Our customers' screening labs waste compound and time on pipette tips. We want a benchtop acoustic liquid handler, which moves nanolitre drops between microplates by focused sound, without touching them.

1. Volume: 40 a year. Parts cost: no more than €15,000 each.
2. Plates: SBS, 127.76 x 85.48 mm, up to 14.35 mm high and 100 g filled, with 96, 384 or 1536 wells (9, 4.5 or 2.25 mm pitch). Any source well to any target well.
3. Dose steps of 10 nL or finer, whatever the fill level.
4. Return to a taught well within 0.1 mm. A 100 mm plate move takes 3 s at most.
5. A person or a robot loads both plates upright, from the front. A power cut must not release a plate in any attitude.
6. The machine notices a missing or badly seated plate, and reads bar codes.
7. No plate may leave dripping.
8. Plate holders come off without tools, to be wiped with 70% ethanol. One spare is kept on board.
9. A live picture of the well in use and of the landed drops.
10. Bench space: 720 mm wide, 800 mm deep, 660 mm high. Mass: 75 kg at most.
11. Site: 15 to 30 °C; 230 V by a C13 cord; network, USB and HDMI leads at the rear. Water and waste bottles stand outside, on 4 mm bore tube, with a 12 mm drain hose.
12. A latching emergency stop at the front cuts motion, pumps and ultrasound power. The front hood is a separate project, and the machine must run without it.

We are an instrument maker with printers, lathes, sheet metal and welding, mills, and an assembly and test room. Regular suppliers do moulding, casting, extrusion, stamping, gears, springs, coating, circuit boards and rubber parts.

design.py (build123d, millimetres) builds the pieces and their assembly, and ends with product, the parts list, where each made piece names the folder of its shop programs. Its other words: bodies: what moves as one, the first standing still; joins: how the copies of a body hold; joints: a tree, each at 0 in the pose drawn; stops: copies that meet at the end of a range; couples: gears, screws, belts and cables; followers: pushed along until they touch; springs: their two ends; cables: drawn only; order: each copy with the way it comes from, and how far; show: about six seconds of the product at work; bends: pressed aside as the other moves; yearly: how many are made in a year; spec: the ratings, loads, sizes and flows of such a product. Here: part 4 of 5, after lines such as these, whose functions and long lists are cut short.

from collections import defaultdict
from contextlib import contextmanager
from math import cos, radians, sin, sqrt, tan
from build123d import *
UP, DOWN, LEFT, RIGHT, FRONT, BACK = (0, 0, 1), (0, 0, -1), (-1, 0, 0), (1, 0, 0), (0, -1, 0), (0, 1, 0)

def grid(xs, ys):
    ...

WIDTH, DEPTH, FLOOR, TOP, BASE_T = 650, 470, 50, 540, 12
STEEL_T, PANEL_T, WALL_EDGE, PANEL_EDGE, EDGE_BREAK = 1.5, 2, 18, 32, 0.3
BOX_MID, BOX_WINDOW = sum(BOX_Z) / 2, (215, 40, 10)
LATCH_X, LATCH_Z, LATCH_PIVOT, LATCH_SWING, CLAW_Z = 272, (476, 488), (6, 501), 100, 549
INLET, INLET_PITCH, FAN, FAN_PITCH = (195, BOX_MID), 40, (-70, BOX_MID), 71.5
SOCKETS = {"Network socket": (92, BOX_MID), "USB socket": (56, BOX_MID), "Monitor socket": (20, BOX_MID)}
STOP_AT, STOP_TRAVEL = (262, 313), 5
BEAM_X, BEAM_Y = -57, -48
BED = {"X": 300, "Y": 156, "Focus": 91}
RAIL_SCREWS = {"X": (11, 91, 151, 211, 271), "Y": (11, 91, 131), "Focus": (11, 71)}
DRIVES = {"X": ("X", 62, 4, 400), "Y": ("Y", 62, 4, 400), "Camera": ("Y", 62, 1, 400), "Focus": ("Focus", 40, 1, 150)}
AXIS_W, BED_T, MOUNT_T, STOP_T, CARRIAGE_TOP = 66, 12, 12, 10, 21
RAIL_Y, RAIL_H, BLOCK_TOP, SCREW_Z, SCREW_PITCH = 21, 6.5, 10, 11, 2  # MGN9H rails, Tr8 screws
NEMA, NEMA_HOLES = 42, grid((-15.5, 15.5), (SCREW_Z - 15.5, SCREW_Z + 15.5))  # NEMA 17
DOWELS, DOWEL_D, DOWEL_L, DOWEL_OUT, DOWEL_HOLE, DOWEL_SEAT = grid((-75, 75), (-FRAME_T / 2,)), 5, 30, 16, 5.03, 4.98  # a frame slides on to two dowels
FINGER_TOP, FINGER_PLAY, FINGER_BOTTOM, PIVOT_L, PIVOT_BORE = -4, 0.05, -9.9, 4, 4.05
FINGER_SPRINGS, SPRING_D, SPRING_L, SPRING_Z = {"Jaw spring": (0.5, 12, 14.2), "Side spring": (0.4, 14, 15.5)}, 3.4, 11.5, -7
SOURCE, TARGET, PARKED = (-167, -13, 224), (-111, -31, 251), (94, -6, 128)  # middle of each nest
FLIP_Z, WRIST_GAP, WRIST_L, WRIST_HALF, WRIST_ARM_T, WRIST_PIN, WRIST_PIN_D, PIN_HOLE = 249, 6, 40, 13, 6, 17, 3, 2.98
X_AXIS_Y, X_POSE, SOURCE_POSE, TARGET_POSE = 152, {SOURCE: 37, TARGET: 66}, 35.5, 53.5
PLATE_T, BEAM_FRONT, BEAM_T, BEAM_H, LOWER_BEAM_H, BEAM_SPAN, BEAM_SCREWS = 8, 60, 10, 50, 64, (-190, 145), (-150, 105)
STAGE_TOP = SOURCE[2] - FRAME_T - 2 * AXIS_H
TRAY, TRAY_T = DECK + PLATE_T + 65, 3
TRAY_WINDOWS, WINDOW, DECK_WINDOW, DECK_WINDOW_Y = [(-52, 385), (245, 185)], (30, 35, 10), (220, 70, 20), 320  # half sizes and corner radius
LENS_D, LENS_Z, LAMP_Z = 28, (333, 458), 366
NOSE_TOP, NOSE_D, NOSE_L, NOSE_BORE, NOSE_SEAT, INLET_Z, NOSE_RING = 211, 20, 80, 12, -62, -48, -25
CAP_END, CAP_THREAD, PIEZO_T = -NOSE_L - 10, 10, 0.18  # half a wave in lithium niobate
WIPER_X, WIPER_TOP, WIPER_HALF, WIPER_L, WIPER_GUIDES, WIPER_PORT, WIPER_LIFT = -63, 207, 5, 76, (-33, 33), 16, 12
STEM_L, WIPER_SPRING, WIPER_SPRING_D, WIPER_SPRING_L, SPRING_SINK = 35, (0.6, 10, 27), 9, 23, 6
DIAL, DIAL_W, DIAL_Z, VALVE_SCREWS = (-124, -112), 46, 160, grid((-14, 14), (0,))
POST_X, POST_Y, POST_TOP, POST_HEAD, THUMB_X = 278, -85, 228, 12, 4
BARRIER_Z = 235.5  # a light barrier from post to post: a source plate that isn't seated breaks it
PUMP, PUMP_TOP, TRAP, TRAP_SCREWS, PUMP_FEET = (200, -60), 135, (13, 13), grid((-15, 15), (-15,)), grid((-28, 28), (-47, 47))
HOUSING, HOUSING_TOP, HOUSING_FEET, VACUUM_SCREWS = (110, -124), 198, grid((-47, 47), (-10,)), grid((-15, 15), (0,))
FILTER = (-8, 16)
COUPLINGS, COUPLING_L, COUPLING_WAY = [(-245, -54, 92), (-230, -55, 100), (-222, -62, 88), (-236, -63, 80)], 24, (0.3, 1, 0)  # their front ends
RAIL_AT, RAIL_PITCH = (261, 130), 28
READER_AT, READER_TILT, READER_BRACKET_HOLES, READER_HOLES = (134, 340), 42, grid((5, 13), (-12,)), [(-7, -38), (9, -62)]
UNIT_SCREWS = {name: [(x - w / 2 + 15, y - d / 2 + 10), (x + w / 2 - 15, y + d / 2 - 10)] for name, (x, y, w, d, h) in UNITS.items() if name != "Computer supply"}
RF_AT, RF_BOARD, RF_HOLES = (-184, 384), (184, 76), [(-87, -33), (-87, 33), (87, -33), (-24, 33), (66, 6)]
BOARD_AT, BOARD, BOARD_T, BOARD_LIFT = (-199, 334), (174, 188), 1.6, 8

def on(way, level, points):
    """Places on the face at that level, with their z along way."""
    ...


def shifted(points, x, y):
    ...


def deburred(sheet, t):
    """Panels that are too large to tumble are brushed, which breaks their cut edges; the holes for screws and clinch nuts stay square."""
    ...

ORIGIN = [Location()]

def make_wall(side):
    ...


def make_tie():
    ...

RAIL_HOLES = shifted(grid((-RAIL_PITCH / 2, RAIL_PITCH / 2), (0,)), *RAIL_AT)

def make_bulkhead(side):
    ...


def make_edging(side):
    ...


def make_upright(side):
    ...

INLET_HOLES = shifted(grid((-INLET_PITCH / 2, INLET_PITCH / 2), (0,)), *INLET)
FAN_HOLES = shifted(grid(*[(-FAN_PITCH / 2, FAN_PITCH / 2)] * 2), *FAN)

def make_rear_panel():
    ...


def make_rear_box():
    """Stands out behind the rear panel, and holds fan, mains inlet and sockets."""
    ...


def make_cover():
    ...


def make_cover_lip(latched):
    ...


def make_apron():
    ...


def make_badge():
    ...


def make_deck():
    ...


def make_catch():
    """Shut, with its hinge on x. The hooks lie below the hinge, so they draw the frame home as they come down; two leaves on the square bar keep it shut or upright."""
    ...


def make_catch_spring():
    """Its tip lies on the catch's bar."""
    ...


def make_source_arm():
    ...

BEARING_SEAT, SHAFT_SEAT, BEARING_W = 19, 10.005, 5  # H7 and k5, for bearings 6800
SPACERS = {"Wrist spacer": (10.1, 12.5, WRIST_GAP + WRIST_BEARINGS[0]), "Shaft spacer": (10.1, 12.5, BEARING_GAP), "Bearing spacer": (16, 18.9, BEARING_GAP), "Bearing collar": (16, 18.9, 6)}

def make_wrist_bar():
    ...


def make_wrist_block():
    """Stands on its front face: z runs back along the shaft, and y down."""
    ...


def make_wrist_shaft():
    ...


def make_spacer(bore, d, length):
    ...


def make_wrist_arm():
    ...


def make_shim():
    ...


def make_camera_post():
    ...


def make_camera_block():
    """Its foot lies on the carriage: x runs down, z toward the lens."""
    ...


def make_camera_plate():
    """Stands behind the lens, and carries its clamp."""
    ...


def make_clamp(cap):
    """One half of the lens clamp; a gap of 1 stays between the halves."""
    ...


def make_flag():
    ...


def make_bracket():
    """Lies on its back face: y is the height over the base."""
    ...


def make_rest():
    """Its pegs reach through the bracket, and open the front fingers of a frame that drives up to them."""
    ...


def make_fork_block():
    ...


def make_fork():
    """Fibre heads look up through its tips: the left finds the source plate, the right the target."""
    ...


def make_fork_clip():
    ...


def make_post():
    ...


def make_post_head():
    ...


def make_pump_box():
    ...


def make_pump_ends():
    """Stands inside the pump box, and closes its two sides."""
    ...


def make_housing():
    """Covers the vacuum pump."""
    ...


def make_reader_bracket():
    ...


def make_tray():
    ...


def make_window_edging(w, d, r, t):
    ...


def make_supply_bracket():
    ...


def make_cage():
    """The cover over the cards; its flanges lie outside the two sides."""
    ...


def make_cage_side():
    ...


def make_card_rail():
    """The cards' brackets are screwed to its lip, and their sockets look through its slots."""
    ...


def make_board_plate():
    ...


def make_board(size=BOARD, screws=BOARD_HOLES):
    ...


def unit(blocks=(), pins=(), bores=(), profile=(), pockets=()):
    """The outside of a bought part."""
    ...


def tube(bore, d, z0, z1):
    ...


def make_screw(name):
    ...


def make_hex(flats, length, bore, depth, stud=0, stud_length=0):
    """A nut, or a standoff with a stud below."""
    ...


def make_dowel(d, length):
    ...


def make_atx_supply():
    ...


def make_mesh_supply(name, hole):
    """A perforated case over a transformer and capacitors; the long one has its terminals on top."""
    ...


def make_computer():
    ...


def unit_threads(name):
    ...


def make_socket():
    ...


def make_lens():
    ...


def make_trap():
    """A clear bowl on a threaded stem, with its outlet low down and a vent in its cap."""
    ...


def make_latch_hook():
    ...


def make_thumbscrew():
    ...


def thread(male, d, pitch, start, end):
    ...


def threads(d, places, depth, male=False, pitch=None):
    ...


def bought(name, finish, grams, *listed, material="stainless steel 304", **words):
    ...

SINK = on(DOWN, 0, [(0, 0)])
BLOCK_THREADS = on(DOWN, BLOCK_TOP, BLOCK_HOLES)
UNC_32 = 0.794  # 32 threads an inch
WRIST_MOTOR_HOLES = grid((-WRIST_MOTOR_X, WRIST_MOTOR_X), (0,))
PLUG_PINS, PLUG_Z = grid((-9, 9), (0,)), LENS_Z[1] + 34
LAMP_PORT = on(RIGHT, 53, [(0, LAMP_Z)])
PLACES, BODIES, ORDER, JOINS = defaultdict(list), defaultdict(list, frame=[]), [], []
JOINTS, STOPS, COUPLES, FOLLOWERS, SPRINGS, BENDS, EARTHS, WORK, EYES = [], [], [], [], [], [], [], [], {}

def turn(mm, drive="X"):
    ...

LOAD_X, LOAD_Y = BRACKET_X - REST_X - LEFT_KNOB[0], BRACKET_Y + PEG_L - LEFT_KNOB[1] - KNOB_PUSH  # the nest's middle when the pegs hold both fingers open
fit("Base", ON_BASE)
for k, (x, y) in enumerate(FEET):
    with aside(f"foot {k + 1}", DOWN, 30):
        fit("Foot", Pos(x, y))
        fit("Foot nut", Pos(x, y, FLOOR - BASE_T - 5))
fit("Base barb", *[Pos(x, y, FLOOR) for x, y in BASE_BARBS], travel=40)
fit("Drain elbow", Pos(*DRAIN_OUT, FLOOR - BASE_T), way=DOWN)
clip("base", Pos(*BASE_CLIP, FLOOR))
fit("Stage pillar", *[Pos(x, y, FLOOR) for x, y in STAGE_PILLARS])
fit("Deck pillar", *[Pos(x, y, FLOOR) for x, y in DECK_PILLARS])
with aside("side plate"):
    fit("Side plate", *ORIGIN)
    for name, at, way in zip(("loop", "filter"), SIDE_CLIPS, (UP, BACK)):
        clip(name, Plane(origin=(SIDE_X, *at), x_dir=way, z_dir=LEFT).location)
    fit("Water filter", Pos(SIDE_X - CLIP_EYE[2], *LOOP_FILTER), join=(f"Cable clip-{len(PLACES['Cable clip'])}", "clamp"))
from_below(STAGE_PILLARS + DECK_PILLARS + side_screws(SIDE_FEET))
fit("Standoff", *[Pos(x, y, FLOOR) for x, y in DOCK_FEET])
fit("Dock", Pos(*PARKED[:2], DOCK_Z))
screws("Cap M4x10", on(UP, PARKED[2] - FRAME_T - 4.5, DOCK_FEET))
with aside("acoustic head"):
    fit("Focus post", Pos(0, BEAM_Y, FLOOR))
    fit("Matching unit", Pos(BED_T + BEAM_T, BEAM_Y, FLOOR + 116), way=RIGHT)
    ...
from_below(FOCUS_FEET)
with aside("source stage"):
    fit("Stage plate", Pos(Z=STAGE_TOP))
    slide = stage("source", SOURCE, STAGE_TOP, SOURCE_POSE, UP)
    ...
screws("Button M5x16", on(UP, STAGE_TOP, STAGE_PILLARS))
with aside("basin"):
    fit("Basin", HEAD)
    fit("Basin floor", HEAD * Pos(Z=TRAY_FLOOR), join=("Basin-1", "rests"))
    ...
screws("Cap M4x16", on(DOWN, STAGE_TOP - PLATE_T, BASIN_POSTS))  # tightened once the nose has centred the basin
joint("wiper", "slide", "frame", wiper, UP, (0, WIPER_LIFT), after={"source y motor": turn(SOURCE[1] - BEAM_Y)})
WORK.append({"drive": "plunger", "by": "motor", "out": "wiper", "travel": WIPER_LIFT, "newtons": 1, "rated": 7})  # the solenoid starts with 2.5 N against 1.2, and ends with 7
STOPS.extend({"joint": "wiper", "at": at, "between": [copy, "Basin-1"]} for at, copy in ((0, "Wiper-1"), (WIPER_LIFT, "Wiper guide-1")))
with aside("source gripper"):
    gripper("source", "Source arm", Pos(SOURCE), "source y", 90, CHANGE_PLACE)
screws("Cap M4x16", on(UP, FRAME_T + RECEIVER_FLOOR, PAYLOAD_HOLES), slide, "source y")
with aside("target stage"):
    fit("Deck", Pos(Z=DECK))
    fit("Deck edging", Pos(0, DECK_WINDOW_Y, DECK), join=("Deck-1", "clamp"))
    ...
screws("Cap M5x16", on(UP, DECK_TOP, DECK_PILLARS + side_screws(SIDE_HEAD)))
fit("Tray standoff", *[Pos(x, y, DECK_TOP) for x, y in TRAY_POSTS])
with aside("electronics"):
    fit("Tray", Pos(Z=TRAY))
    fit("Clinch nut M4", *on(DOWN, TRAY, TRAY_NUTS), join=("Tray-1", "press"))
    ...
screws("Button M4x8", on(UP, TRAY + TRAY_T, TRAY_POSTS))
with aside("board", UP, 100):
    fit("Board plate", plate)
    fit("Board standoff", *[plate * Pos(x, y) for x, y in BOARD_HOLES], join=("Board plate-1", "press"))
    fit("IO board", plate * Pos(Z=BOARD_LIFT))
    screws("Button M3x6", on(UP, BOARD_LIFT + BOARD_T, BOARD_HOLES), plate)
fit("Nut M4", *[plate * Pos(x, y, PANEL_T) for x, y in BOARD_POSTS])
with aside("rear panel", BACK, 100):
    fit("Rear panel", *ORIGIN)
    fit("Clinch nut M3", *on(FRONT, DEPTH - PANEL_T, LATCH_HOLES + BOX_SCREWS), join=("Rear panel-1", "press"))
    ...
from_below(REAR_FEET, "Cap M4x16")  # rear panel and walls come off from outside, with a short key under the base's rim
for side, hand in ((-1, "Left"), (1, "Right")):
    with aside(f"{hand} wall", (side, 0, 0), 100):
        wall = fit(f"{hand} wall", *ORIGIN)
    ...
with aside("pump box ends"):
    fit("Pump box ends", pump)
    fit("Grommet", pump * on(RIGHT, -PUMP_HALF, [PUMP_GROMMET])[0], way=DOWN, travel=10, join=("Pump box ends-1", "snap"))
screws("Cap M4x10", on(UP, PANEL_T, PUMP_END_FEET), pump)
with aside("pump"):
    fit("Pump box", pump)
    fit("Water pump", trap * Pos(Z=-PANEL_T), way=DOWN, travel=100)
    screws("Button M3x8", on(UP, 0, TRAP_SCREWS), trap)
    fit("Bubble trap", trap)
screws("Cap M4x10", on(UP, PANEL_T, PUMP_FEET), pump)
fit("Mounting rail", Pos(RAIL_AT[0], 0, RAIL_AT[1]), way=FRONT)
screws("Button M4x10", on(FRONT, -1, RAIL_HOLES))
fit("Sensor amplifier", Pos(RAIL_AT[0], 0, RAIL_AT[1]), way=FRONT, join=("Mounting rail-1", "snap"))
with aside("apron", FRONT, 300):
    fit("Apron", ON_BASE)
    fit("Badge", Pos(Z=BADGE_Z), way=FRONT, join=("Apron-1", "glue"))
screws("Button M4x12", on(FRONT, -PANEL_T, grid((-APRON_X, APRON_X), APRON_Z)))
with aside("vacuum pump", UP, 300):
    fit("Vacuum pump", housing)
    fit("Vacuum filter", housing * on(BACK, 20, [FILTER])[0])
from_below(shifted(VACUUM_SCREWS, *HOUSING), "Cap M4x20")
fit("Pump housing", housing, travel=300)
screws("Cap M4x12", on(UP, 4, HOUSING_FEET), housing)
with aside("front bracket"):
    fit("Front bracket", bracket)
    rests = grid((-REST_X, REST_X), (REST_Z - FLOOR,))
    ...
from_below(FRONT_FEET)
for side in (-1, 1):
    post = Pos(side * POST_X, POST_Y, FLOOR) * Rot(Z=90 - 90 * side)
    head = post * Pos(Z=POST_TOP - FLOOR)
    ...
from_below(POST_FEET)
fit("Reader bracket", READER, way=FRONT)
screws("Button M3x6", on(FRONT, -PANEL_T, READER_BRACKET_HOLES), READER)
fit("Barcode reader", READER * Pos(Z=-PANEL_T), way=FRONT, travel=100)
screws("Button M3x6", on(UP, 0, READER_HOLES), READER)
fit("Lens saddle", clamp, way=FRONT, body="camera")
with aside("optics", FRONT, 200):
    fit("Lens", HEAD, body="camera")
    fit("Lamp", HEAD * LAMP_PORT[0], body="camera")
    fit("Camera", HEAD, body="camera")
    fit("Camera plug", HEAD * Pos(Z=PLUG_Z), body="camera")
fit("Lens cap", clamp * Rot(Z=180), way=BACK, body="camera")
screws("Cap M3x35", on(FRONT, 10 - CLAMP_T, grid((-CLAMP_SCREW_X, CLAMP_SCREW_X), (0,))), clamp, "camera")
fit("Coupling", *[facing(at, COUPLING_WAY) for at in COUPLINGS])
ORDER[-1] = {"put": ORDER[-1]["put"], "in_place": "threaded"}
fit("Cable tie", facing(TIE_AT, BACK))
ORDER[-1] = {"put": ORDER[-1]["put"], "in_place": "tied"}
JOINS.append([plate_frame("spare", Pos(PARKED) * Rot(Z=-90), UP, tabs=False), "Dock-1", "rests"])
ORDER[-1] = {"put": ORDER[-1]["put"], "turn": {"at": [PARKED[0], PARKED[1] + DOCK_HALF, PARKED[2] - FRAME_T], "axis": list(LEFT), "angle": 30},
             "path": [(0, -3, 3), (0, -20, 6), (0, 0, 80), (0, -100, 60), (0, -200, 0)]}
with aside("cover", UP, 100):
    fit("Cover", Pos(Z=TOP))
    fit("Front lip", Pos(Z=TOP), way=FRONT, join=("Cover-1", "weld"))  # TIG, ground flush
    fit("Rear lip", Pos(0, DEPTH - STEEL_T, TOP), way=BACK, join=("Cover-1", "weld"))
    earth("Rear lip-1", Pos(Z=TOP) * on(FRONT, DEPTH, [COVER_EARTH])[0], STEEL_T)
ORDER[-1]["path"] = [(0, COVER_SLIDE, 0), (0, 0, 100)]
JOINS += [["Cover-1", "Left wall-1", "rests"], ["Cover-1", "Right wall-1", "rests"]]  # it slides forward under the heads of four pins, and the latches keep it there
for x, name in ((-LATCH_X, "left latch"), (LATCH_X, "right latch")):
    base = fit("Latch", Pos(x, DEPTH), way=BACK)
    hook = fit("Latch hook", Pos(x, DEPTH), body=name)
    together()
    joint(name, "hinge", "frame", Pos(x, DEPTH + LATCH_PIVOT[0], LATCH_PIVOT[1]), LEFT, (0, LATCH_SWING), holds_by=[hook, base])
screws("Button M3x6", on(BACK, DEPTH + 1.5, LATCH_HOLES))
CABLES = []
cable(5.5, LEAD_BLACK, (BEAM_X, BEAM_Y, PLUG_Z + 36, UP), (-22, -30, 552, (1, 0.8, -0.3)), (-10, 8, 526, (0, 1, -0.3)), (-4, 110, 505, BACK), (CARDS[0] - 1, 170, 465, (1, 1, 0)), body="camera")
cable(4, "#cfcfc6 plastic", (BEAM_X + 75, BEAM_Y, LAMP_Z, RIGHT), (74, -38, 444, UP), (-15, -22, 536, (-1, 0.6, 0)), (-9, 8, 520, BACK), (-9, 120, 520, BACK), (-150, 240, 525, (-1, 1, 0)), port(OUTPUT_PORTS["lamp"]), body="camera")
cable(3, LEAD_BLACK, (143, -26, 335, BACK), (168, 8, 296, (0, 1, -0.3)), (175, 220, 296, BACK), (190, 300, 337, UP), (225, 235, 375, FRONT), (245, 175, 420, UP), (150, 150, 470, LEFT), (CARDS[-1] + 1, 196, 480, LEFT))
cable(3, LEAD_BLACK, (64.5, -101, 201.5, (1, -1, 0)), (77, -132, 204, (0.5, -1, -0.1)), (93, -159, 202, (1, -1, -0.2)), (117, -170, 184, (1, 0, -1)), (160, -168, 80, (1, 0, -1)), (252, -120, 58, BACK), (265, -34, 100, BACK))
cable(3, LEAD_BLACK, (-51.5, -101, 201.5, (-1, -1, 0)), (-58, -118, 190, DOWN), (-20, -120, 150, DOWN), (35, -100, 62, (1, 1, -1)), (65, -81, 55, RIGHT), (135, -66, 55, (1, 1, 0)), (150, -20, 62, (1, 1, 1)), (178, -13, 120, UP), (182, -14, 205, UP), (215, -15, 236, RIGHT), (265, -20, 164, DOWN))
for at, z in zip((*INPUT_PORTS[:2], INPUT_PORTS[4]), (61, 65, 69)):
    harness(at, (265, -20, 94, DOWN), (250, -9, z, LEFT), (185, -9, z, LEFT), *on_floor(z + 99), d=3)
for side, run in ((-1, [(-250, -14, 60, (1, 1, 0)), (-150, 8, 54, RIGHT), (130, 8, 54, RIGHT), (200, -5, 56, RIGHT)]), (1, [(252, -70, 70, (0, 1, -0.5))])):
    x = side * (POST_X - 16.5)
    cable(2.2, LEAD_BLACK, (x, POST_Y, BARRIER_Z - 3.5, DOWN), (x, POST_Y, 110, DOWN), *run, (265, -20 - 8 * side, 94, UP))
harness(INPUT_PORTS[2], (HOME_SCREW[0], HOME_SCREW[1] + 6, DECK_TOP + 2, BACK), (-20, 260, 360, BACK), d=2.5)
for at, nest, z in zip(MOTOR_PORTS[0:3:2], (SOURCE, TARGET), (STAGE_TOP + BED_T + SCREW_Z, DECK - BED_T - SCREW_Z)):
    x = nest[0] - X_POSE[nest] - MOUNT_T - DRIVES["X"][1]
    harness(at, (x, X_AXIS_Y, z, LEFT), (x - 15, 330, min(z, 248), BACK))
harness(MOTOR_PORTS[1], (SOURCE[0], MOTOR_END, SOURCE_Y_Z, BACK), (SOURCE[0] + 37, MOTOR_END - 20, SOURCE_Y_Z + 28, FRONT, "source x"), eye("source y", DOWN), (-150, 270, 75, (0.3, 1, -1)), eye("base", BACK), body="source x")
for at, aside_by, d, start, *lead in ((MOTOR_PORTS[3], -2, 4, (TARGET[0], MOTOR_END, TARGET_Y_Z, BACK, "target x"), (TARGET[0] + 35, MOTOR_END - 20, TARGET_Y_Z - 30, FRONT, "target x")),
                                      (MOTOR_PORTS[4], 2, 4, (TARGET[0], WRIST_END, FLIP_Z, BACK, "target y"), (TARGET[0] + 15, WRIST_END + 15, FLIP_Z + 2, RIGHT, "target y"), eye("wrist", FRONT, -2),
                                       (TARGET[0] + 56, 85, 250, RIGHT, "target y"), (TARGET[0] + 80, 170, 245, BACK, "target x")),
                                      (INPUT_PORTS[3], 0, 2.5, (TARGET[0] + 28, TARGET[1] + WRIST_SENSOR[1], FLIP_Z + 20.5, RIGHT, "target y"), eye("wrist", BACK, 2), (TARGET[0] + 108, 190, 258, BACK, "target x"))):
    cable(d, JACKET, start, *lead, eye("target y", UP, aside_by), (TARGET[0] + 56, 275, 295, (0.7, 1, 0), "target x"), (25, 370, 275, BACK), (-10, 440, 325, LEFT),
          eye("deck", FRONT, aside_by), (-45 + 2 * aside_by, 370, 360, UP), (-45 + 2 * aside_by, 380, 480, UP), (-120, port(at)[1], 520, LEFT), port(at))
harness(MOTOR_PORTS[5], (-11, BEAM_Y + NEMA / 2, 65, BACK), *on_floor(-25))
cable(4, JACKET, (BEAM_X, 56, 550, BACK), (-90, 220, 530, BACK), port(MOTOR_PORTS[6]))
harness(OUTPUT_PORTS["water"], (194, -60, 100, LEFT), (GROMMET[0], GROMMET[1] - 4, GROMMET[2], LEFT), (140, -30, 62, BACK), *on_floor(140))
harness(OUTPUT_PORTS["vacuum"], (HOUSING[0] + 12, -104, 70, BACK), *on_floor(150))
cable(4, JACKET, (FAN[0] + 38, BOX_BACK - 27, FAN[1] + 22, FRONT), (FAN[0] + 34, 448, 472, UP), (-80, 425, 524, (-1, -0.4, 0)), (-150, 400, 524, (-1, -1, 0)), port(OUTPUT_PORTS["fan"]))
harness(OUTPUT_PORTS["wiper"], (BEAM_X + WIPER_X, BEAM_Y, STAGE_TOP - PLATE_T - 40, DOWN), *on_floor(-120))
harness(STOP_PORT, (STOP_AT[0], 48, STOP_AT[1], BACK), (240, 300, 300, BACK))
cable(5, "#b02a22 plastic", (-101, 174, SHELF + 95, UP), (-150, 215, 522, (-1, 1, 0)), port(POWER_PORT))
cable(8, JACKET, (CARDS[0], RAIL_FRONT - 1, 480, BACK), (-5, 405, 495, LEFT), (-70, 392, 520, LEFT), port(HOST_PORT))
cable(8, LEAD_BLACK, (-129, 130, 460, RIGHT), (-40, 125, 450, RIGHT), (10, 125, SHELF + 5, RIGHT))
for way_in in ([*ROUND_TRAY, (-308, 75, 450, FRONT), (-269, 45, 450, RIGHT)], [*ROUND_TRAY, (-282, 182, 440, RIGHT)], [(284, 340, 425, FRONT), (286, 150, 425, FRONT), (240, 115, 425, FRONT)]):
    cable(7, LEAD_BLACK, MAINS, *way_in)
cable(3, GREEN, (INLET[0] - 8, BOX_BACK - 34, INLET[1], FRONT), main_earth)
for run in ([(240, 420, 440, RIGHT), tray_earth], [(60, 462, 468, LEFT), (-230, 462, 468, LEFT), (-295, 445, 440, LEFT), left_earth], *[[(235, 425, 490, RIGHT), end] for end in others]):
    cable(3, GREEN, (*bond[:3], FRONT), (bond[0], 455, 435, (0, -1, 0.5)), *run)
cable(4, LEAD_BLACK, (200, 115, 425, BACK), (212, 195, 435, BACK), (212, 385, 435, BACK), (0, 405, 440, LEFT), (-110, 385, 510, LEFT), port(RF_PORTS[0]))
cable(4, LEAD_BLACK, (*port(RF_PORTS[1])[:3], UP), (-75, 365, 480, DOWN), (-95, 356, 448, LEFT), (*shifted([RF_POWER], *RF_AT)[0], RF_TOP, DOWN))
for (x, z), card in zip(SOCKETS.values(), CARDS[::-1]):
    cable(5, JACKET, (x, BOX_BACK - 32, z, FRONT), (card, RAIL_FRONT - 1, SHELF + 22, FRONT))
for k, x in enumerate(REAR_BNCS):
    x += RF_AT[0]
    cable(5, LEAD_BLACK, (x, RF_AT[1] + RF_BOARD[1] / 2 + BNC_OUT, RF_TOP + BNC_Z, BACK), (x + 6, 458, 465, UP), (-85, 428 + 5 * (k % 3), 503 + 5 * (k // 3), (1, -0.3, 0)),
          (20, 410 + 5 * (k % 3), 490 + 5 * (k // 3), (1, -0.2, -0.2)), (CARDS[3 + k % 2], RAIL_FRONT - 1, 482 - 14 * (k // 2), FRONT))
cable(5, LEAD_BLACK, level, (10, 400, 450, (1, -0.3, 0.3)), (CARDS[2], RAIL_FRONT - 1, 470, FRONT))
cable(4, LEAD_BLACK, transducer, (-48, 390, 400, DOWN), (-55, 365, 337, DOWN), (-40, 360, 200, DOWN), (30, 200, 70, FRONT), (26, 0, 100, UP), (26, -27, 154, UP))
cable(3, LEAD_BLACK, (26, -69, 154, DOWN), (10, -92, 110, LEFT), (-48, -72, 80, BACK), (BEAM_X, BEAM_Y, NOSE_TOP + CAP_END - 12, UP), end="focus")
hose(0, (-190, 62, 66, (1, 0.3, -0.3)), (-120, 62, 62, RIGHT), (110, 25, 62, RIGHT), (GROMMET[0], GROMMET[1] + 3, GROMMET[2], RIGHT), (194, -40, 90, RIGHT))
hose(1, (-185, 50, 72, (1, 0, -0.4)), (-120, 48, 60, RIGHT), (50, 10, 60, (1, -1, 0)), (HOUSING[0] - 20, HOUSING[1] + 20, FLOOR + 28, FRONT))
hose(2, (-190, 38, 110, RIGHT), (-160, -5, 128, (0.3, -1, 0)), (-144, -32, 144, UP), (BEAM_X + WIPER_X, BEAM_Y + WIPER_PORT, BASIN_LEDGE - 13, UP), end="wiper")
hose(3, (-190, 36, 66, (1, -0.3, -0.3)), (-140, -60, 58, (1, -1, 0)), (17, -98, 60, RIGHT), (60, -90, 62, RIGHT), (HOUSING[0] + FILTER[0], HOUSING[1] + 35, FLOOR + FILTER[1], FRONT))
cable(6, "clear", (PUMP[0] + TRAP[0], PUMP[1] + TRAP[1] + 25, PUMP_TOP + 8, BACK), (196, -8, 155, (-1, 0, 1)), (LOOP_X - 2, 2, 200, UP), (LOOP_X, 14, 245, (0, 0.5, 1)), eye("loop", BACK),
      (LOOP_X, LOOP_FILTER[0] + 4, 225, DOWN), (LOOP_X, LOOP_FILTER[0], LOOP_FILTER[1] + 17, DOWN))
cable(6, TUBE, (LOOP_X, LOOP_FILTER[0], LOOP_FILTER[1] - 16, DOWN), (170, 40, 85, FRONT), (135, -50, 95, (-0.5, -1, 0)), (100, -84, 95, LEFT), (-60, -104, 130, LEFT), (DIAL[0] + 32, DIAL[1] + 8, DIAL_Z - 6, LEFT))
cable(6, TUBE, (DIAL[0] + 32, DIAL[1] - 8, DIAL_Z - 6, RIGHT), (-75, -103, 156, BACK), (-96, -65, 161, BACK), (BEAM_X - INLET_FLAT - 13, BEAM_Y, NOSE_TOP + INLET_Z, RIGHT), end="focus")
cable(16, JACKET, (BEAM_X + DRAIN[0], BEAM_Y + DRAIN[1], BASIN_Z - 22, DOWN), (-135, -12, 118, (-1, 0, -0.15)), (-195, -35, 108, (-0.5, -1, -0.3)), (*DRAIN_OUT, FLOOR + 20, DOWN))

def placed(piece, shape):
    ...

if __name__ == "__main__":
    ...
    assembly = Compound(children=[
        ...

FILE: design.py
        *placed("Source arm", make_source_arm()),  # Source arm
        *placed("Frame dowel", make_dowel(DOWEL_D, DOWEL_L)),  # Frame dowel
        *placed("Catch", make_catch()),  # Catch
        *placed("Catch pin", make_dowel(WRIST_PIN_D, DOWEL_L)),  # Catch pin

        *placed("Catch spring", make_catch_spring()),  # Catch spring
        *placed("Deck", make_deck()),  # Deck
        *placed("Wrist block", make_wrist_block()),  # Wrist block
        *placed("Pin", unit(pins=[(WRIST_PIN_D, ORIGIN, 10)])),  # Pin
        *placed("Bearing outer ring", tube(13.4, 19, 0, BEARING_W)),  # Bearing outer ring
        *placed("Bearing inner ring", tube(10, 12.9, 0, BEARING_W)),  # Bearing inner ring
        *placed("Wrist shaft", make_wrist_shaft()),  # Wrist shaft
        *placed("Wrist spacer", make_spacer(*SPACERS["Wrist spacer"])),  # Wrist spacer
        *placed("Shaft spacer", make_spacer(*SPACERS["Shaft spacer"])),  # Shaft spacer
        *placed("Bearing spacer", make_spacer(*SPACERS["Bearing spacer"])),  # Bearing spacer
        *placed("Bearing collar", make_spacer(*SPACERS["Bearing collar"])),  # Bearing collar
        *placed("Wrist shim", make_shim()),  # Wrist shim
        *placed("Wrist bar", make_wrist_bar()),  # Wrist bar
        *placed("Wrist motor", unit([(-20, 20, -12, 12, 0, 3, 4)], [(24, ORIGIN, 66)], [(3.4, on(UP, 0, WRIST_MOTOR_HOLES), 3)])),  # Wrist motor
        *placed("Wrist motor shaft", unit(pins=[(3.99, SINK, 11)], pockets=[(-2, 2, 1.5, 2, -11, -2)])),  # Wrist motor shaft
        *placed("Wrist arm", make_wrist_arm()),  # Wrist arm
        *placed("Wrist sensor", unit([(-3.5, 5, -19, 4, 0, 3), (-6, -3, -19, -13, 0, 13), (2, 5, -19, -13, 0, 13)], bores=[(3.4, ORIGIN)])),  # Wrist sensor
        *placed("Camera post", make_camera_post()),  # Camera post
        *placed("Camera block", make_camera_block()),  # Camera block
        *placed("Camera plate", make_camera_plate()),  # Camera plate
        *placed("Flag", make_flag()),  # Flag
        *placed("Home sensor", unit([(-8, 8, -50, 6, 0, 4), (-8, 8, -50, -45.5, 4, 23), (-8, 8, -41.5, -37, 4, 23)], bores=[(3.4, ORIGIN)])),  # Home sensor
        *placed("Tray standoff", make_hex(7, 65, 4, 10, 4, 7)),  # Tray standoff
        *placed("Tray", make_tray()),  # Tray
        *placed("Clinch nut M4", unit(profile=[(4, -0.9), (5.4, -0.9), (5.4, 0), (7.9, 0), (7.9, 2), (4, 2)])),  # Clinch nut M4
        *placed("Computer supply", make_atx_supply()),  # Computer supply
        *placed("Drive supply", make_mesh_supply("Drive supply", Rectangle(7, 7))),  # Drive supply
        *placed("RF supply", make_mesh_supply("RF supply", RegularPolygon(3.5, 6))),  # RF supply
        *placed("Computer", make_computer()),  # Computer
        *placed("RF board", make_board(RF_BOARD, RF_HOLES)),  # RF board
        *placed("Card cage", make_cage()),  # Card cage
        *placed("Cage side", make_cage_side()),  # Cage side
        *placed("Card rail", make_card_rail()),  # Card rail
        *placed("Window edging", make_window_edging(*WINDOW, TRAY_T)),  # Window edging
        *placed("Deck edging", make_window_edging(*DECK_WINDOW, PLATE_T)),  # Deck edging
        *placed("Supply bracket", make_supply_bracket()),  # Supply bracket
        *placed("Supply screw", unit(profile=[(0, -6.4), (3.5, -6.4), (3.5, 0), (6.8, 0), (6, 2.4), (0, 2.4)])),  # Supply screw
        *placed("Board plate", make_board_plate()),  # Board plate
        *placed("Board standoff", tube(3, 4.2, 0, BOARD_LIFT)),  # Board standoff
        *placed("IO board", make_board()),  # IO board
        *placed("Nut M4", make_hex(7, 3.2, 4, 3.2)),  # Nut M4
        *placed("Left upright", make_upright(-1)),  # Left upright
        *placed("Left wall", deburred(make_wall(-1), STEEL_T)),  # Left wall
        *placed("Cover pin", unit(profile=[(0, 0), (5.4, 0), (5.4, STEEL_T), (3, STEEL_T), (3, 3.3), (5.2, 3.3), (5.2, 4), (4, 4.8), (0, 4.8)])),  # Cover pin
        *placed("Wall tie", make_tie()),  # Wall tie
        *placed("Left bulkhead", deburred(make_bulkhead(-1), PANEL_T)),  # Left bulkhead
        *placed("Left edging", make_edging(-1)),  # Left edging
        *placed("Right upright", make_upright(1)),  # Right upright
        *placed("Right wall", deburred(make_wall(1), STEEL_T)),  # Right wall
        *placed("Right bulkhead", deburred(make_bulkhead(1), PANEL_T)),  # Right bulkhead
        *placed("Right edging", make_edging(1)),  # Right edging
        *placed("Clinch nut M3", unit(profile=[(3, -0.9), (4.2, -0.9), (4.2, 0), (6.3, 0), (6.3, 1.5), (3, 1.5)])),  # Clinch nut M3
        *placed("Rear panel", deburred(make_rear_panel(), PANEL_T)),  # Rear panel
        *placed("Rear box", deburred(make_rear_box(), PANEL_T)),  # Rear box
        *placed("Panel edging", make_window_edging(*BOX_WINDOW, PANEL_T)),  # Panel edging
        *placed("Earth stud", unit(pins=[(4, ORIGIN, 12)])),  # Earth stud
        *placed("Toothed washer", tube(4.3, 8, 0, 0.5)),  # Toothed washer
        *placed("Mains inlet", unit([(-25, 25, 0, 3, -29, 29), (-13.5, 13.5, -34, 0, -23.5, 23.5)], bores=[(3.4, on(BACK, 0, shifted(INLET_HOLES, -INLET[0], -INLET[1])))], pockets=[(-12, 12, -14, 3, -20, -4)])),  # Mains inlet
        *placed("Fan", unit([(-40, 40, -25, 0, -40, 40)], bores=[(4.5, on(FRONT, 0, shifted(FAN_HOLES, -FAN[0], -FAN[1])), 25), (76, on(FRONT, 0, [(0, 0)]), 25)])),  # Fan
        *placed("Fan nut", make_hex(7, 5, 4, 5)),  # Fan nut
        *placed("Network socket", make_socket()),  # Network socket
        *placed("USB socket", make_socket()),  # USB socket
        *placed("Monitor socket", make_socket()),  # Monitor socket
        *placed("Socket nut", tube(22, 28, -7, -PANEL_T)),  # Socket nut
        *placed("Apron", deburred(make_apron(), PANEL_T)),  # Apron
        *placed("Badge", make_badge()),  # Badge
        *placed("Mounting rail", unit([(-19, 19, -7.5, 0, -13.5, 13.5), (-19, 19, -7.5, -6.5, -17.5, 17.5)], bores=[(4.5, on(FRONT, 0, shifted(RAIL_HOLES, -RAIL_AT[0], -RAIL_AT[1])))], pockets=[(-20, 20, -8, -1, -12.5, 12.5)])),  # Mounting rail
        *placed("Sensor amplifier", unit([(-1, 9, -34, -4.5, -36, 34)], pockets=[(-1, 9, -7.5, -6.5, -17.5, 17.5), (-1, 9, -7.5, 0, -17, 17)])),  # Sensor amplifier
        *placed("Coupling", unit(profile=[(6, 0), (8, 0), (10, 2), (10, 8), (8, 8), (8, 10), (12, 10), (12, 17), (10, 18), (10, COUPLING_L - 2), (8, COUPLING_L), (6, COUPLING_L)])),  # Coupling
        *placed("Base barb", unit(profile=[(2.5, -25), (3.5, -25), (4.6, -20), (4, -20), (4, -BASE_T), (6, -BASE_T), (6, 0), (10, 0), (10, 4), (4, 4), (4, 8), (4.6, 8), (3.5, 13), (2.5, 13)])),  # Base barb
        *placed("Cable tie", unit([(8.5, 13, -2.5, 2.5, -2, 2)], profile=[(15, -1.8), (17.5, -1.8), (17.5, 1.8), (15, 1.8)])),  # Cable tie
        *placed("Pump box", make_pump_box()),  # Pump box
        *placed("Pump box ends", make_pump_ends()),  # Pump box ends
        *placed("Grommet", unit(profile=[(16, -1.5), (23, -1.5), (23, 0), (20, 0), (20, PANEL_T), (23, PANEL_T), (23, PANEL_T + 1.5), (16, PANEL_T + 1.5)])),  # Grommet
        *placed("Water pump", unit([(-19, 19, -19, 19, -70, 0, 4)], [(19, ORIGIN, PANEL_T)], [(3, on(DOWN, 0, TRAP_SCREWS), 7), (10, [Pos(Z=-7)], 10)])),  # Water pump
        *placed("Bubble trap", make_trap()),  # Bubble trap
        *placed("Vacuum pump", unit([(-24, 24, -20, 20, 0, 45, 4)], [(32, ORIGIN, 95)], [(4, on(UP, 0, VACUUM_SCREWS), 10), (5, on(FRONT, 20, [FILTER]), 6)])),  # Vacuum pump
        *placed("Vacuum filter", unit(profile=[(2, -5), (5, -5), (5, 0), (18, 0), (18, 7), (4, 8), (4, 15), (2, 15)])),  # Vacuum filter
        *placed("Pump housing", make_housing()),  # Pump housing
        *placed("Front bracket", make_bracket()),  # Front bracket
        *placed("Rest block", make_rest()),  # Rest block
        *placed("Fork block", make_fork_block()),  # Fork block
        *placed("Fork", make_fork()),  # Fork
        *placed("Fibre clip", make_fork_clip()),  # Fibre clip
        *placed("Fibre head", unit([(-6, 6, -5, 5, -3, 0)])),  # Fibre head
        *placed("Corner post", make_post()),  # Corner post
        *placed("Post head", make_post_head()),  # Post head
        *placed("Barrier head", unit([(-7.5, 3.5, -4, 4, 0, 3), (-3.5, 3.5, -11, 11, 0, 3), (-7.5, -4.5, -4, 4, -8, 0)], bores=[(2.9, ORIGIN), (2, on(RIGHT, -7.5, [(0, BARRIER_Z - POST_TOP - POST_HEAD)]), 0.5)])),  # Barrier head
        *placed("Thumbscrew", make_thumbscrew()),  # Thumbscrew
        *placed("Lock nut", tube(5, 14, 0, 8)),  # Lock nut
        *placed("Stop disc", tube(22.3, 60, 0, 1)),  # Stop disc
        *placed("Stop switch", unit(profile=[(0, -48), (21, -48), (21, -14), (22, -14), (22, 1), (29, 1), (29, 8), (16, 8), (16, 0), (0, 0)])),  # Stop switch
        *placed("Stop button", unit(profile=[(0, 6), (15.8, 6), (15.8, 8 + STOP_TRAVEL), (36, 8 + STOP_TRAVEL), (38, 15), (38, 20), (34, 23), (20, 25), (0, 25.5)])),  # Stop button
        *placed("Stop nut", tube(22, 28, -7, -PANEL_T)),  # Stop nut
        *placed("Reader bracket", make_reader_bracket()),  # Reader bracket
        *placed("Barcode reader", unit([(-12, 17, -74, -26, -16, 0, 2)], bores=[(3, on(DOWN, 0, READER_HOLES), 6)])),  # Barcode reader
        *placed("Lens saddle", make_clamp(False)),  # Lens saddle
        *placed("Lens", make_lens()),  # Lens
        *placed("Lamp", unit([(-7, 7, -7, 7, 0, 22, 1)], [(10, SINK, 5)])),  # Lamp
        *placed("Camera", unit([(-14.5, 14.5, -14.5, 14.5, LENS_Z[1], PLUG_Z, 2)], [(7, on(UP, PLUG_Z, [(-9, -9)]), 7)], [(25.4, [Pos(Z=LENS_Z[1])], 5), (2, on(DOWN, PLUG_Z, PLUG_PINS), 4)])),  # Camera
        *placed("Camera plug", unit([(-13, 13, -4.5, 4.5, 0, 22, 2)], [(2, on(DOWN, 0, PLUG_PINS), 3), (5, on(UP, 22, PLUG_PINS), 16), (8, ORIGIN, 36)])),  # Camera plug
        *placed("Lens cap", make_clamp(True)),  # Lens cap
        *placed("Cover", make_cover()),  # Cover
        *placed("Front lip", deburred(make_cover_lip(False), STEEL_T)),  # Front lip
        *placed("Rear lip", deburred(make_cover_lip(True), STEEL_T)),  # Rear lip
        *placed("Latch", unit([(-9, 9, 0, 1.5, LATCH_Z[0] - 6, 505), (-9, -7, 0, 10, 493, 505), (7, 9, 0, 10, 493, 505)], [(3, on(RIGHT, -10, [LATCH_PIVOT]), 20)], [(3.4, on(BACK, 0, grid((0,), LATCH_Z)), 1.5)])),  # Latch
        *placed("Latch hook", make_latch_hook()),  # Latch hook
        *placed("Button screw M2.5x8", make_screw("Button screw M2.5x8")),  # Button screw M2.5x8
        *placed("Button screw M2.5x6", make_screw("Button screw M2.5x6")),  # Button screw M2.5x6
        *placed("Button screw M3x12", make_screw("Button screw M3x12")),  # Button screw M3x12
        *placed("Button screw M3x6", make_screw("Button screw M3x6")),  # Button screw M3x6
        *placed("Button screw M3x8", make_screw("Button screw M3x8")),  # Button screw M3x8
        *placed("Button screw M4x10", make_screw("Button screw M4x10")),  # Button screw M4x10
        *placed("Button screw M4x12", make_screw("Button screw M4x12")),  # Button screw M4x12
        *placed("Button screw M4x35", make_screw("Button screw M4x35")),  # Button screw M4x35
        *placed("Button screw M4x6", make_screw("Button screw M4x6")),  # Button screw M4x6
        *placed("Button screw M4x8", make_screw("Button screw M4x8")),  # Button screw M4x8
        *placed("Button screw M5x16", make_screw("Button screw M5x16")),  # Button screw M5x16
        *placed("Cap screw M2.5x6", make_screw("Cap screw M2.5x6")),  # Cap screw M2.5x6
        *placed("Cap screw M3x10", make_screw("Cap screw M3x10")),  # Cap screw M3x10
        *placed("Cap screw M3x20", make_screw("Cap screw M3x20")),  # Cap screw M3x20
        *placed("Cap screw M3x35", make_screw("Cap screw M3x35")),  # Cap screw M3x35
        *placed("Cap screw M3x8", make_screw("Cap screw M3x8")),  # Cap screw M3x8
        *placed("Cap screw M4x10", make_screw("Cap screw M4x10")),  # Cap screw M4x10
        *placed("Cap screw M4x12", make_screw("Cap screw M4x12")),  # Cap screw M4x12
        *placed("Cap screw M4x16", make_screw("Cap screw M4x16")),  # Cap screw M4x16
        *placed("Cap screw M4x20", make_screw("Cap screw M4x20")),  # Cap screw M4x20
        *placed("Cap screw M5x16", make_screw("Cap screw M5x16")),  # Cap screw M5x16
        *placed("Cap screw M5x20", make_screw("Cap screw M5x20")),  # Cap screw M5x20
        *placed("Set screw M3x3", make_screw("Set screw M3x3")),  # Set screw M3x3
        *placed("Set screw M4x5", make_screw("Set screw M4x5")),  # Set screw M4x5
        *placed("Set screw M4x6", make_screw("Set screw M4x6")),  # Set screw M4x6
        *placed("Set screw M4x8", make_screw("Set screw M4x8")),  # Set screw M4x8
    ])

ALU, SHEET, STEEL, STAINLESS, ACETAL = "aluminium 6061-T6", "aluminium 5052-H32", "steel DC01", "stainless steel 304", "acetal (POM)"
BRIGHT, GREY, BLACK, WHITE = "aluminium", "#a4a5aa paint", "black plastic", "white plastic"
MADE = [
    (STEEL, GREY, ["Left wall", "Right wall", "Front lip", "Rear lip"]),
    (STEEL, "#85868a paint", ["Cover"]),
    ("mild steel S235", "zinc steel", ["Wall tie"]),
    (SHEET, GREY, ["Apron"]),
    (SHEET, BRIGHT, ["Left bulkhead", "Right bulkhead", "Rear panel", "Rear box", "Tray", "Card cage", "Cage side", "Card rail", "Supply bracket", "Board plate", "Pump box", "Pump box ends", "Reader bracket", "Dial plate"]),
    (ALU, BRIGHT, ["Base", "Left upright", "Right upright", "Side plate", "Stage pillar", "Deck pillar", "Stage plate", "Deck", "Beam", "Lower beam", "X bed", "Y bed", "Focus bed", "Motor mount", "Carriage",
                   "Frame", "Jaw", "Catch", "Source arm", "Wrist bar", "Wrist block", *SPACERS, "Wrist arm", "Camera post", "Camera carriage", "Camera block", "Camera plate", "Lens saddle", "Lens cap", "Focus post",
                   "Nose holder", "Waveguide", "Dial knob", "Front bracket", "Fork block", "Corner post", "Post head"]),
    (STAINLESS, "stainless steel", ["Jaw tab", "Keeper", "Flag", "Fork", "Wrist shim", "Wiper spring", *FINGER_SPRINGS]),
    ("stainless steel 303", "stainless steel", ["Wrist shaft", "Nose cap"]),
    (ALU, "polished aluminium", ["Wiper"]),
    ("PEI", BLACK, ["Nose"]),
    (ACETAL, WHITE, ["End stop", "Left pad", "Right pad", "Rest block", "Fibre clip"]),
    (ACETAL, "#e3d08c plastic", ["Basin", "Basin floor"]),
    ("PA12", "#2b2b2e plastic", ["Dock"]),
    ("stainless spring steel 301", "stainless steel", ["Catch spring"]),
    ("PEI", "#e0b030 plastic", ["Left finger", "Right finger"]),
    ("PEI", WHITE, ["Side finger"]),
    ("PA12", GREY, ["Pump housing"]),
    ("resin", BLACK, ["Badge"]),
    ("FR4", "#1c3f8f plastic", ["IO board"]),
    ("FR4", "#1f6b3a plastic", ["RF board"]),
]
PIECES = {name: {"folder": name.lower().replace(" ", "_"), "material": material, "finish": finish} for material, finish, names in MADE for name in names}
PIECES["Side finger"]["folder"] = PIECES["Right finger"]["folder"]
PIECES["Catch spring"]["flexible"] = True
PIECES["Corner post"]["threads"] = threads(5, on(DOWN, POST_TOP - FLOOR, [(THUMB_X, 0)]), 14) + threads(5, ORIGIN, 10)
PIECES["Nose"]["threads"] = [thread(False, 16, 1, (0, 0, -NOSE_L), (0, 0, 9 - NOSE_L))]
PIECES["Nose cap"]["threads"] = [thread(True, 16, 1, (0, 0, 6 - NOSE_L), (0, 0, -1 - NOSE_L)), *threads(10, [Pos(Z=CAP_END)], CAP_THREAD, pitch=1)]
for name in PLACES:
    if " screw M" in name:
        kind, _, size = name.split()
        PIECES[name] = {"bought": {"Cap": "ISO4762", "Button": "ISO7380", "Set": "ISO4026"}[kind] + " " + size, "finish": "stainless steel"}
for name, standard in {"Foot nut": "ISO4035 M10", "Dial nut": "ISO4035 M10x0.75", "Nut M4": "ISO4032 M4", "Fan nut": "ISO10511 M4", "Clinch nut M3": "CLINCH M3", "Clinch nut M4": "CLINCH M4",
                       "Board standoff": "STANDOFF M3x8", "Earth stud": "STUD M4x12", "Bearing outer ring": "BEARING 6800",
                       "Bearing inner ring": "BEARING 6800", "Nose seal": "ORING 17x1.5", "Waveguide seal": "ORING 9x1.5"}.items():
    PIECES[name] = {"bought": standard}
for kind, length in BED.items():
    rail = f"linear ball rail MGN9H x {RAIL_SCREWS[kind][-1] + 9}"
    PIECES |= {f"{kind} rail": bought(rail, "steel", round(0.38 * length)), f"{kind} block": bought(rail, "steel", 26, threads(3, BLOCK_THREADS, 3))}
for drive, (kind, body, starts, torque) in DRIVES.items():
    lead = f"Tr8x{SCREW_PITCH * starts}"
    motor = f"closed-loop stepper motor NEMA 17 24 V {torque / 20:g} W with RS-485 driver and lead screw {lead} x {BED[kind] + 10}"
    PIECES |= {f"{drive} motor": bought(motor, "#2a2a2c paint", 7 * body, threads(3, on(DOWN, 0, shifted(NEMA_HOLES, 0, -SCREW_Z)), 5), material=ALU),
               f"{drive} lead screw": bought(motor, "steel", round(0.3 * BED[kind]), threads(8, [Pos(Z=2)], BED[kind] + 8, True, SCREW_PITCH)),
               "Lead nut" if starts == 1 else "Fast lead nut": bought(f"anti-backlash lead nut {lead}, thread mount M12x1", "brass", 12, threads(12, SINK, 12, True, 1),
                                                                      threads(8, [Pos(Z=-12)], 16, False, SCREW_PITCH), material="phosphor bronze")}
for name, title, finish, grams in (("Computer supply", "ATX power supply 230 V 300 W with fan", "#2a2a2c paint", 1400), ("Drive supply", "enclosed power supply 230 V to 24 V 200 W with terminal cover", "zinc steel", 700),
                                   ("RF supply", "enclosed power supply 230 V to 36 V 60 W with terminal cover", "zinc steel", 400), ("Computer", "backplane computer 12 V 40 W with digitiser, waveform and I/O cards", "#1f6b3a plastic", 1500)):
    PIECES[name] = bought(title, finish, grams, threads(*unit_threads(name), 7, pitch=None if name in UNIT_SCREWS else UNC_32), material=ALU)
for name, length, stud in (("Basin standoff", 30, 8), ("Standoff", 60, 7), ("Tray standoff", 65, 7)):
    PIECES[name] = bought(f"hex standoff M4 x {length} male-female", "stainless steel", round(0.3 * length), threads(4, SINK, stud, True), threads(4, on(DOWN, length, [(0, 0)]), 10))
SOLENOID = "tubular push solenoid 20 x 40, 24 V 14 W at half duty, stroke 12, nose M12x1"
WRIST_MOTOR, VALVE, STOP_SWITCH = "flanged gear motor 25 mm 24 V 4 W 30 rpm with encoder, holding brake and RS-485 driver", "panel needle valve with 4 mm barbs", "emergency stop switch 22 mm 24 V 10 A, latching, twist release"
PIECES |= {
    "Foot": bought("levelling foot M10 x 50", "stainless steel", 110, threads(10, [Pos(Z=18)], 32, True, 1.5)),
    "Pin": bought("hardened dowel pin 3 m6 x 10", "steel", 0.6, material="bearing steel 100Cr6"),
    "Wiper guide": bought("shoulder screw 4 x 30 M3", "stainless steel", 4, threads(3, on(DOWN, -30, [(0, 0)]), 6, True)),
    "Wiper solenoid": bought(SOLENOID, "zinc steel", 70, threads(12, ORIGIN, 16, True, 1), material=STEEL), "Wiper plunger": bought(SOLENOID, "stainless steel", 3),
    "Feed-through": bought("SMA feed-through M10x1 with spring contact, 50 ohm", "brass", 9, threads(10, ORIGIN, 8, True, 1), material="brass C360"),
    "Fibre head": bought("flat reflective fibre head, self-adhesive", BLACK, 2, material="ABS"),
    "Supply screw": bought("pan head screw 6-32 x 1/4", "zinc steel", 1, threads(3.5, SINK, 6.4, True, UNC_32), material=STEEL),
    "Window edging": bought("clip-on edge grommet strip", "#dfe3ee plastic", 2, material="PA6", flexible=True),
    "Panel edging": bought("clip-on edge grommet strip", "#dfe3ee plastic", 8, material="PA6", flexible=True),
    "Deck edging": bought("clip-on edge grommet strip for 8 mm", "#dfe3ee plastic", 20, material="PA6", flexible=True),
    "Pivot screw": bought("low-head shoulder screw 4 x 4 M3", "stainless steel", 1, threads(3, on(DOWN, -PIVOT_L, [(0, 0)]), -FINGER_TOP, True)),
    "Wiper stem": bought("hex standoff M3 x 35 male-female", "stainless steel", 6, threads(3, SINK, 6, True), threads(3, on(DOWN, STEM_L, [(0, 0)]), 8)),
    "Drip disc": bought("wide washer 3.2 x 20 x 1", "stainless steel", 2.4),
    "Drain barb": bought("barb fitting M16x1 for 12 mm hose, with seal", WHITE, 4, threads(16, SINK, 8, True, 1), material="PP"),
    "Drain elbow": bought("swivel bulkhead elbow M16x1 for 12 mm hose", WHITE, 9, threads(16, ORIGIN, BASE_T, True, 1), material="PP"),
    "Cable clip": bought("P-clip 9 mm", BLACK, 1, material="PA6"),
    "Cover pin": bought("self-clinching keyhole stud for 1.5 mm sheet", "stainless steel", 0.6),
    "Socket nut": bought("panel nut M22x1", BLACK, 3, threads(22, [Pos(Z=-7)], 5, False, 1), material="PA6"),
    **{name: bought(f"{kind} panel coupler 22 mm", BLACK, 20, threads(22, SINK, 12, True, 1), material="PA6") for name, kind in zip(SOCKETS, ("RJ45", "USB-A", "HDMI"))},
    "Frame dowel": bought("hardened dowel pin 5 m6 x 30", "steel", 4.6, material="stainless steel 420"),
    "Catch pin": bought("hardened dowel pin 3 m6 x 30", "steel", 1.7, material="stainless steel 420"),
    "Wrist motor": bought(WRIST_MOTOR, "steel", 110), "Wrist motor shaft": bought(WRIST_MOTOR, "steel", 1),
    "Wrist sensor": bought("reflective photo sensor 24 V 0.3 W", WHITE, 4, material="PC"),
    "Home sensor": bought("slotted photo sensor 24 V 0.3 W", BLACK, 8, material="PC"),
    "Barrier head": bought("side-view through-beam fibre head", WHITE, 2, material="PC"),
    "Piezo disc": bought("piezo disc 8 mm 20 MHz, lithium niobate, gold plated", "brass", 0.04, material="glass"),
    "Matching unit": bought("potted RF matching transformer 50 ohm", "#e6dfc4 plastic", 15, material="PC"),
    "Barb": bought("barb fitting M5 for 4 mm tube, with seal", "stainless steel", 3, threads(5, SINK, 3.5, True), material="stainless steel 316"),
    "Coupling": bought("in-line quick coupling for 6 mm tube", "#d8402a plastic", 4, material=ACETAL),
    "Base barb": bought("bulkhead barb M6 for 4 mm tube", WHITE, 2, threads(6, SINK, BASE_T, True), material="PP"),
    "Cable tie": bought("cable tie 3.6 mm", WHITE, 0.5, material="PA6"),
    "Flow valve": bought(VALVE, BRIGHT, 70, threads(4, on(UP, STAGE_TOP - DIAL_Z, VALVE_SCREWS), 9), threads(10, ORIGIN, 7, True, 0.75)), "Valve stem": bought(VALVE, "steel", 2),
    "Water pump": bought("diaphragm water pump 24 V 10 W, 1.5 l/min, with bypass at 1 bar and O-ring outlet", BLACK, 180, threads(3, on(DOWN, 0, TRAP_SCREWS), 7), threads(10, [Pos(Z=-7)], 9, False, 1), material="PP"),
    "Bubble trap": bought("bubble trap 25 ml M10x1 with membrane vent and 4 mm barb", "clear", 25, threads(10, SINK, 8, True, 1), material="PC"),
    "Water filter": bought("in-line water filter with 4 mm barbs", WHITE, 3, material="PP"),
    "Grommet": bought("open grommet for a 20 mm hole", "black rubber", 1, material="rubber EPDM"),
    "Vacuum pump": bought("diaphragm vacuum pump 24 V 8 W", BLACK, 250, threads(4, on(UP, 0, VACUUM_SCREWS), 10), threads(5, on(FRONT, 20, [FILTER]), 6), material="PP"),
    "Vacuum filter": bought("hydrophobic membrane filter M5 for 4 mm tube", WHITE, 5, threads(5, SINK, 5, True), material="PP"),
    "Toothed washer": bought("toothed lock washer M4", "stainless steel", 0.2),
    "Lens": bought("telecentric lens 2x, working distance 110, with coaxial port, C-mount", "black paint", 160, threads(25.4, [Pos(Z=LENS_Z[1])], 4, True, 0.794), threads(10, [LAMP_PORT[0] * SINK[0]], 6, False, 0.75), material=ALU),
    "Lamp": bought("LED spot lamp 24 V 1 W", BRIGHT, 15, threads(10, SINK, 5, True, 0.75), material=ALU),
    "Camera": bought("USB camera 29 x 29, 5 V 3 W, C-mount", BRIGHT, 80, threads(25.4, [Pos(Z=LENS_Z[1])], 5, False, 0.794), threads(2, on(DOWN, PLUG_Z, PLUG_PINS), 4), material=ALU),
    "Camera plug": bought("USB plug with locking screws", BLACK, 15, threads(2, on(DOWN, 0, PLUG_PINS), 3, True), material="PVC"),
    "Barcode reader": bought("barcode reader 5 V 1 W", BLACK, 40, threads(3, on(DOWN, 0, READER_HOLES), 6), material=ALU),
    "Stop switch": bought(STOP_SWITCH, BLACK, 45, threads(22, [Pos(Z=-14)], 14, True, 1), material="PA6"), "Stop button": bought(STOP_SWITCH, "#e03a3a plastic", 12, material="PA6"),
    "Stop nut": bought("panel nut M22x1", BLACK, 3, threads(22, [Pos(Z=-7)], 5, False, 1), material="PA6"),
    "Stop disc": bought("emergency stop legend disc 60 mm", "#f0d818 plastic", 3, material="PC"),
    "Mounting rail": bought("top-hat rail 35 x 7.5 x 40", "#c9b458 paint", 14, material=STEEL),
    "Sensor amplifier": bought("three-channel fibre sensor amplifier 24 V 1 W, clips on a top-hat rail", "#25253a plastic", 25, material="PC"),
    "Thumbscrew": bought("star thumbscrew M5 x 36", "stainless steel", 18, threads(5, SINK, 36, True)),
    "Lock nut": bought("knurled nut M5", "brass", 7, threads(5, ORIGIN, 8), material="brass C360"),
    "Mains inlet": bought("mains inlet C14 230 V 10 A with switch, 4 A fuse and insulating boot", BLACK, 45, material="PA6 V0"),
    "Fan": bought("fan 80 mm 24 V 2 W", BLACK, 80, material="PBT-GF30"),
    "Latch": bought("spring claw draw latch 80 mm", "stainless steel", 12), "Latch hook": bought("spring claw draw latch 80 mm", "stainless steel", 7),
    "Left edging": bought("clip-on edge grommet strip", "#dfe3ee plastic", 4, material="PA6", flexible=True),
    "Right edging": bought("clip-on edge grommet strip", "#dfe3ee plastic", 4, material="PA6", flexible=True),
}

WELL = 9  # 96-well pitch


def over_beam(column, row):
    """Sets a source well over the lens and a target well over it."""
    return {"source x motor": turn(BEAM_X - SOURCE[0] + WELL * column), "source y motor": turn(SOURCE[1] - BEAM_Y + WELL * row),
            "target x motor": turn(BEAM_X - TARGET[0] - WELL * column), "target y motor": turn(TARGET[1] - BEAM_Y - WELL * row)}


def to_load(name, nest):
    """Drives a frame up to the pegs, where its fingers open, and back."""
    return [{"move": {name + " x motor": turn(LOAD_X - nest[0])}, "seconds": 0.5}, {"move": {name + " y motor": turn(nest[1] - LOAD_Y)}, "seconds": 0.5}, {"move": {name + " y motor": 0}, "seconds": 0.3}]


def load_act(k, nest):
    return {"act": "plate in nest", "mate": "SBS plate", "grip": f"Frame-{k}", "at": nest, "hold": "Base-1", "by": [f"Side spring-{k}"], "curve": [[0, 0], [0.1, 2.7], [1.3, 3.1], [1.4, 1.1], [4.3, 1.1]], "source": "worked"}


product = {
    "name": "Acoustic liquid handler for microplates",
    "yearly": 40,

    "pieces": PIECES, "bodies": BODIES, "joins": JOINS, "joints": JOINTS, "stops": STOPS, "couples": COUPLES, "followers": FOLLOWERS, "springs": SPRINGS, "bends": BENDS, "cables": CABLES, "order": ORDER,
    "show": [{"move": {"target frame": DOWEL_OUT}, "seconds": 0.3}, {"move": {"target frame": 0}, "seconds": 0.3}, {"move": {"target catch": 90}, "seconds": 0.4},
             {"move": {"target x motor": turn(AXIS_W / 2 - X_POSE[TARGET]), "dial": 90}, "seconds": 0.3}, *to_load("source", SOURCE), {"move": {"source x motor": 0}, "seconds": 0.4}, *to_load("target", TARGET),
             {"move": FLIP_PLACE, "seconds": 0.3}, {"move": {"flip": 180}, "seconds": 1}, {"move": over_beam(-1.5, 0.5), "seconds": 0.7},
             {"move": {"focus motor": turn(6, "Focus"), "camera motor": turn(20, "Camera")}, "seconds": 0.4}, {"light": True, "seconds": 0.2},
             *[{"move": over_beam(column, row), "seconds": 0.2} for column, row in ((-0.5, 0.5), (0.5, 0.5), (0.5, -0.5))],
             {"move": {"focus motor": 0}, "seconds": 0.2}, {"move": over_beam(-2, 0), "seconds": 0.2}, {"move": {"plunger": WIPER_LIFT}, "seconds": 0.2},
             {"move": {"source x motor": 0}, "seconds": 0.6}],
    "spec": {
        "size": [WIDTH, None, None], "volts": 230, "watts": 400,
        "mates": [["Frame-1", "SBS nest"], ["Frame-2", "SBS nest"]],
        "wetted": ["Nose-1", "Waveguide-1", "Basin-1", "Wiper-1", "Nose seal-1", "Waveguide seal-1", "Basin floor-1", "Barb-1", "Barb-2", "Drain barb-1"], "meets": ["water"], "range_c": [15, 30],
        "work": WORK,
